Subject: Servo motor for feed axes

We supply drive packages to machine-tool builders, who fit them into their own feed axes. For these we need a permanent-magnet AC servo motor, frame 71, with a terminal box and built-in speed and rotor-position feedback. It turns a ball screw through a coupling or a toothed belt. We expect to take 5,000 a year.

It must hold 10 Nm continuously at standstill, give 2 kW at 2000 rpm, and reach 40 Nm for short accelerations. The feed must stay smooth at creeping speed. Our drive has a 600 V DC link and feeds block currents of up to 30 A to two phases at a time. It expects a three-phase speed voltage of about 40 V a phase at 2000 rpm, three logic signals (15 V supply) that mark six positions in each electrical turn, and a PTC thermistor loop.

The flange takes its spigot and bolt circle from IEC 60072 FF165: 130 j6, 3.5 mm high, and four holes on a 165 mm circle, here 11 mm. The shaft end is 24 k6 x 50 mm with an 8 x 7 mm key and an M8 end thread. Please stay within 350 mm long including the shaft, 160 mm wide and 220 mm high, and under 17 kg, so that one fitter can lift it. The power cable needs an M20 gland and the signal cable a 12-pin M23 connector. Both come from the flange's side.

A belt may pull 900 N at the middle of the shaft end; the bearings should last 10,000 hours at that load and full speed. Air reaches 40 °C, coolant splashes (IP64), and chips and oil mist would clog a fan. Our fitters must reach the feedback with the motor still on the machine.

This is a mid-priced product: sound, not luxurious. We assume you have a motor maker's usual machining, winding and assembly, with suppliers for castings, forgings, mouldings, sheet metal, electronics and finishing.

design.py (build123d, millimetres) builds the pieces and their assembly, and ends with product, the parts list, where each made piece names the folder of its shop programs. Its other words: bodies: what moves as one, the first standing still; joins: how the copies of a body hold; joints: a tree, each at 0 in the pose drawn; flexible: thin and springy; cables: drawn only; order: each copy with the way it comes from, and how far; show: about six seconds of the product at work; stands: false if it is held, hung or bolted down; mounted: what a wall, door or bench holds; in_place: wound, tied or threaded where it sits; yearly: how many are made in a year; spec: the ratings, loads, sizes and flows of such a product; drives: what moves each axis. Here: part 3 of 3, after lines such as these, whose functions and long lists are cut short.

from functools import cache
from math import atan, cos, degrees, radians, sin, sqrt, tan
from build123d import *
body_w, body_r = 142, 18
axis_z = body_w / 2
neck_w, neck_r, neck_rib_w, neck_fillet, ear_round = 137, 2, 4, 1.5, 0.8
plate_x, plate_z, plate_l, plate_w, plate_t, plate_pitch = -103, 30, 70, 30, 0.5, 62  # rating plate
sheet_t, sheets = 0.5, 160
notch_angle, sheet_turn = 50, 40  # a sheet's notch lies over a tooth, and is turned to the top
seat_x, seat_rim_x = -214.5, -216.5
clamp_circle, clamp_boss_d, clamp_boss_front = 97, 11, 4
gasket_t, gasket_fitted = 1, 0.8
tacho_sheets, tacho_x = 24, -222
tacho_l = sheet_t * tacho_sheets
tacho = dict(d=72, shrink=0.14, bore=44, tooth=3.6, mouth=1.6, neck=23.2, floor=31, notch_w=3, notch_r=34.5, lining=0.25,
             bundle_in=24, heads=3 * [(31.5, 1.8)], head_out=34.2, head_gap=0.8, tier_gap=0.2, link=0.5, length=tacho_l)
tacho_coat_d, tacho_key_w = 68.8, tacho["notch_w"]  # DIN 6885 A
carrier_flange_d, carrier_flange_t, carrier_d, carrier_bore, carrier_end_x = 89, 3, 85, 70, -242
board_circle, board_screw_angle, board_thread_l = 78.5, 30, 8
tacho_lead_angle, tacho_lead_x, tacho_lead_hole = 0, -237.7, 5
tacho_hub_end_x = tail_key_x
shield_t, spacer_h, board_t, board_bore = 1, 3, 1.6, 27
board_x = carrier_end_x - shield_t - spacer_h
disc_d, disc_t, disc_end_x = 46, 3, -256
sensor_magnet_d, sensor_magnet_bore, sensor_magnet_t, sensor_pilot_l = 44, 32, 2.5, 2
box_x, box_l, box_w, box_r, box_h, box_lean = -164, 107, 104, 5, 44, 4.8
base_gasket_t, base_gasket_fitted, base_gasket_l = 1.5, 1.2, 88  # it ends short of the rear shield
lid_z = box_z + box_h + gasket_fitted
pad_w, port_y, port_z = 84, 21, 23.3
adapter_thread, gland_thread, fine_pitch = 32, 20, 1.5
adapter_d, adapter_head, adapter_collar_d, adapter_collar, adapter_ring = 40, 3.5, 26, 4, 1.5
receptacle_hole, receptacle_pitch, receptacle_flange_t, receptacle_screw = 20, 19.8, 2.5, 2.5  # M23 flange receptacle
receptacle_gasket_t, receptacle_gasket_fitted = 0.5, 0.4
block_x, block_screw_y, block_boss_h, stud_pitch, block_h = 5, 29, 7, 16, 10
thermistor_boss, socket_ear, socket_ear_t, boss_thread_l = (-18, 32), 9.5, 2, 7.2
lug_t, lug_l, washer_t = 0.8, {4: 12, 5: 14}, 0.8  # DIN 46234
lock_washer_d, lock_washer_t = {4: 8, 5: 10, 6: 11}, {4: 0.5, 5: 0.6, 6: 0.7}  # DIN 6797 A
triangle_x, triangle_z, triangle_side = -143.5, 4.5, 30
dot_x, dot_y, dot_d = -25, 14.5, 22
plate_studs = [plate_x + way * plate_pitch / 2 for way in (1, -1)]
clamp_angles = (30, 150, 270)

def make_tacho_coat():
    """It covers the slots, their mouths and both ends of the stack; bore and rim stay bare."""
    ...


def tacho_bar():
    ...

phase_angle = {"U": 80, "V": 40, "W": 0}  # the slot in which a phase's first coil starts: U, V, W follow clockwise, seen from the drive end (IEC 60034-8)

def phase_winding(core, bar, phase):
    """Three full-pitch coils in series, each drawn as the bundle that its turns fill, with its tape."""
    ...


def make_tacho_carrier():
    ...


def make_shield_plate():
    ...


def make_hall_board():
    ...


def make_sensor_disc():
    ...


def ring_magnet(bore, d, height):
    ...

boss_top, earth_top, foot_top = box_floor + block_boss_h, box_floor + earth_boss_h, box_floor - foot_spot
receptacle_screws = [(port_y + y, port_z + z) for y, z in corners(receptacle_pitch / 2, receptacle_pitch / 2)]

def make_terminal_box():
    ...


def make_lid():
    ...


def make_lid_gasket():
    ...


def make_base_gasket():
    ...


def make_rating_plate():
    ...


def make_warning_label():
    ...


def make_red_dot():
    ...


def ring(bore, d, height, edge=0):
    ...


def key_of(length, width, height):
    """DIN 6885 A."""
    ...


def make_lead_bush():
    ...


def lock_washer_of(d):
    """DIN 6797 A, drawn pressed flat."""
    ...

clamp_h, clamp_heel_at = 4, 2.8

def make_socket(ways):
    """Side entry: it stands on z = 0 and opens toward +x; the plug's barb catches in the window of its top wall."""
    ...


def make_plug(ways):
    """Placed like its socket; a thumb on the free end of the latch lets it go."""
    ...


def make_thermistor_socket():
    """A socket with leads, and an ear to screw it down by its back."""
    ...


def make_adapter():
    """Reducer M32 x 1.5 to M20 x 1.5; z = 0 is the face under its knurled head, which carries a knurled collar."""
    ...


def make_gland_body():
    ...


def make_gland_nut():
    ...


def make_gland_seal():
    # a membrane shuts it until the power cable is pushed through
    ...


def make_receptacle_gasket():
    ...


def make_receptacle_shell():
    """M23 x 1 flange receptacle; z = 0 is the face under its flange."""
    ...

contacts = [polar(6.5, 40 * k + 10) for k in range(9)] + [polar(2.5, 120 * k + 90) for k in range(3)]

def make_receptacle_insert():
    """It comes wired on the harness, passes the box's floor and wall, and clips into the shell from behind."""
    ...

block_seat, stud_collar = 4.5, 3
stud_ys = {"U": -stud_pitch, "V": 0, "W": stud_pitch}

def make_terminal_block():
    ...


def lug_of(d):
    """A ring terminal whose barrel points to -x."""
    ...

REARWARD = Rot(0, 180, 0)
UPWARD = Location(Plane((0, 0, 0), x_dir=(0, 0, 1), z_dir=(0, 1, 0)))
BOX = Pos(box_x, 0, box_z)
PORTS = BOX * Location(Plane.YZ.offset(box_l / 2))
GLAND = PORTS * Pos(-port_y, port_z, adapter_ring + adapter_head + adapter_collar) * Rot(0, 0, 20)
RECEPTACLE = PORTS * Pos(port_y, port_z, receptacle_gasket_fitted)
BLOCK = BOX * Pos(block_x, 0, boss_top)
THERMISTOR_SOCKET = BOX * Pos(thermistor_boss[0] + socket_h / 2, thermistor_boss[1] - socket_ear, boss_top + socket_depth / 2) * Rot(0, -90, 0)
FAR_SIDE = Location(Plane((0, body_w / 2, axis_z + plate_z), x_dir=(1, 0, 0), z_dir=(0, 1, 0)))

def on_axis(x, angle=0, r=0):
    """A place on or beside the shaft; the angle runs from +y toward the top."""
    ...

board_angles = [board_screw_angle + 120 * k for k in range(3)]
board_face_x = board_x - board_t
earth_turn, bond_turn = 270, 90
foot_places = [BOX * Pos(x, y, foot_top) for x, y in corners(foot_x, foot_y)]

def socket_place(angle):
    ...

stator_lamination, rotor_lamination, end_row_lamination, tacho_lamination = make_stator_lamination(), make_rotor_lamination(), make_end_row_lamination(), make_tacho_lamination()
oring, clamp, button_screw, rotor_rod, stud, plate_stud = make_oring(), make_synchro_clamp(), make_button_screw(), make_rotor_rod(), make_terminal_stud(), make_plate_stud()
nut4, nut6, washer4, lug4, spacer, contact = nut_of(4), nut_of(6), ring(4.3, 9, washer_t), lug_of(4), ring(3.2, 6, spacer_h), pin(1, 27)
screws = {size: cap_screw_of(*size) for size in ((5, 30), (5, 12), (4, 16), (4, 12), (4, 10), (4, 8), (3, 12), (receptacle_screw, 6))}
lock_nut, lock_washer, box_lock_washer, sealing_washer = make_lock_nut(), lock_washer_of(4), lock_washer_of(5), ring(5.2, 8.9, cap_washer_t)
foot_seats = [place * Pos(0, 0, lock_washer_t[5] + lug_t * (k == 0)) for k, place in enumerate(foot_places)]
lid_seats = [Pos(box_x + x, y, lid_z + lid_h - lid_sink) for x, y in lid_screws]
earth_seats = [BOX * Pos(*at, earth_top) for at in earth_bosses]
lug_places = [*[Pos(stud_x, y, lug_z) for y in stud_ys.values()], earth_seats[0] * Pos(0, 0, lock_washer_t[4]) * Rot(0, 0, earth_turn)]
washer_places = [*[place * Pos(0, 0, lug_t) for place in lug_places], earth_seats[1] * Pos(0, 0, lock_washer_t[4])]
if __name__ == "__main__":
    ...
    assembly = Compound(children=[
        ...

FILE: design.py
        on_axis(tacho_hub_end_x, 90) * make_sensor_disc(),  # Sensor disc-1
        on_axis(disc_end_x + disc_t, 90) * ring_magnet(sensor_magnet_bore, sensor_magnet_d, sensor_magnet_t),  # Sensor magnet-1
        on_axis(disc_end_x - 2) * ring(6.6, 22, 2),  # Tail washer-1
        on_axis(disc_end_x - 2) * REARWARD * lock_washer_of(6),  # Tail lock washer-1
        on_axis(disc_end_x - 2 - lock_washer_t[6]) * REARWARD * button_screw,  # Tail screw-1
        on_axis(seat_x) * make_tacho_carrier(),  # Tacho carrier-1
        on_axis(tacho_lead_x, tacho_lead_angle, carrier_d / 2) * Rot(0, 90, 0) * make_lead_bush(),  # Lead bush-1
        *[on_axis(tacho_x - sheet_t * (k + 1), sheet_turn) * tacho_lamination for k in range(tacho_sheets)],  # Tacho lamination
        on_axis(tacho_x - tacho_l / 2) * make_tacho_coat(),  # Tacho coat-1
        on_axis(tacho_x - tacho_l / 2) * Pos(0, tacho["notch_r"], 0) * UPWARD * key_of(tacho_l, tacho_key_w, tacho_key_w),  # Tacho key-1
        on_axis(tacho_x - tacho_l / 2, phase_angle["U"]) * phase_winding(tacho, tacho_bar(), "U"),  # Tacho winding U-1
        on_axis(tacho_x - tacho_l / 2, phase_angle["V"]) * phase_winding(tacho, tacho_bar(), "V"),  # Tacho winding V-1
        on_axis(tacho_x - tacho_l / 2, phase_angle["W"]) * phase_winding(tacho, tacho_bar(), "W"),  # Tacho winding W-1
        *[on_axis(seat_rim_x, a, clamp_circle / 2) * Rot(180, 0, 0) * clamp for a in clamp_angles],  # Synchro clamp
        *[on_axis(seat_rim_x - clamp_h, a, clamp_circle / 2) * REARWARD * screws[4, 12] for a in clamp_angles],  # Clamp screw
        on_axis(carrier_end_x - shield_t) * make_shield_plate(),  # Shield plate-1
        *[on_axis(board_x, a, board_circle / 2) * spacer for a in board_angles],  # Board spacer
        on_axis(board_x) * REARWARD * make_hall_board(),  # Hall board-1
        *[on_axis(board_face_x, a, board_circle / 2) * REARWARD * screws[3, 12] for a in board_angles],  # Board screw
        socket_place(90) * make_socket(10),  # Signal socket-1
        socket_place(90) * make_plug(10),  # Signal plug-1
        socket_place(tacho_lead_angle) * make_socket(4),  # Tacho socket-1
        socket_place(tacho_lead_angle) * make_plug(4),  # Tacho plug-1
        BOX * Pos(0, 0, -(base_gasket_t + base_gasket_fitted) / 2) * make_base_gasket(),  # Base gasket-1
        BOX * make_terminal_box(),  # Terminal box-1
        *[place * box_lock_washer for place in foot_places],  # Box lock washer
        *[place * screws[5, 12] for place in foot_seats],  # Box screw
        foot_places[0] * Pos(0, 0, lock_washer_t[5]) * Rot(0, 0, bond_turn) * lug_of(5),  # Bonding lug-1
        BLOCK * make_terminal_block(),  # Terminal block-1
        *[BLOCK * Pos(0, y, block_h) * stud for y in stud_ys.values()],  # Terminal stud
        *[BLOCK * Pos(0, y, block_seat) * screws[4, 10] for y in (block_screw_y, -block_screw_y)],  # Block screw
        *[place * lug4 for place in lug_places[:3]],  # Ring lug
        lug_places[3] * lug4,  # Earth lug-1
        *[place * washer4 for place in washer_places],  # Terminal washer
        *[place * Pos(0, 0, washer_t) * lock_washer for place in washer_places],  # Lock washer
        *[place * Pos(0, 0, washer_t + lock_washer_t[4]) * nut4 for place in washer_places[:3]],  # Terminal nut
        *[place * Pos(0, 0, washer_t + lock_washer_t[4]) * screws[4, 10] for place in washer_places[3:]],  # Earth screw
        *[place * lock_washer for place in earth_seats + lid_seats],  # Earth washer

        THERMISTOR_SOCKET * make_thermistor_socket(),  # Thermistor socket-1
        THERMISTOR_SOCKET * make_plug(2),  # Thermistor plug-1
        BOX * Pos(*thermistor_boss, boss_top + socket_ear_t) * screws[4, 8],  # Socket screw-1
        PORTS * Pos(-port_y, port_z, 0) * ring(adapter_thread + 0.2, adapter_d + 1, adapter_ring, 0.3),  # Adapter seal-1
        PORTS * Pos(-port_y, port_z, adapter_ring) * make_adapter(),  # Adapter-1
        GLAND * make_gland_body(),  # Gland body-1
        GLAND * make_gland_nut(),  # Gland nut-1
        GLAND * make_gland_seal(),  # Gland seal-1
        RECEPTACLE * Pos(0, 0, -(receptacle_gasket_t + receptacle_gasket_fitted) / 2) * make_receptacle_gasket(),  # Receptacle gasket-1
        RECEPTACLE * make_receptacle_shell(),  # Receptacle shell-1
        RECEPTACLE * make_receptacle_insert(),  # Receptacle insert-1
        *[RECEPTACLE * Pos(x, y, -9) * contact for x, y in contacts],  # Receptacle pin
        *[PORTS * Pos(y, z, receptacle_gasket_fitted + receptacle_flange_t) * screws[receptacle_screw, 6] for y, z in receptacle_screws],  # Receptacle screw
        Pos(box_x, 0, lid_z - (gasket_t + gasket_fitted) / 2) * make_lid_gasket(),  # Lid gasket-1
        Pos(box_x, 0, lid_z) * make_lid(),  # Lid-1
        *[place * Pos(0, 0, lock_washer_t[4]) * screws[4, 16] for place in lid_seats],  # Lid screw
        FAR_SIDE * Pos(plate_x, 0, 0) * make_rating_plate(),  # Rating plate-1
        *[FAR_SIDE * Pos(x, 0, plate_t) * plate_stud for x in plate_studs],  # Plate stud
        Pos(triangle_x, -body_w / 2, axis_z + triangle_z) * Rot(90, 0, 0) * make_warning_label(),  # Warning label-1
        Pos(dot_x, dot_y, axis_z + neck_w / 2) * make_red_dot(),  # Red dot-1
    ])
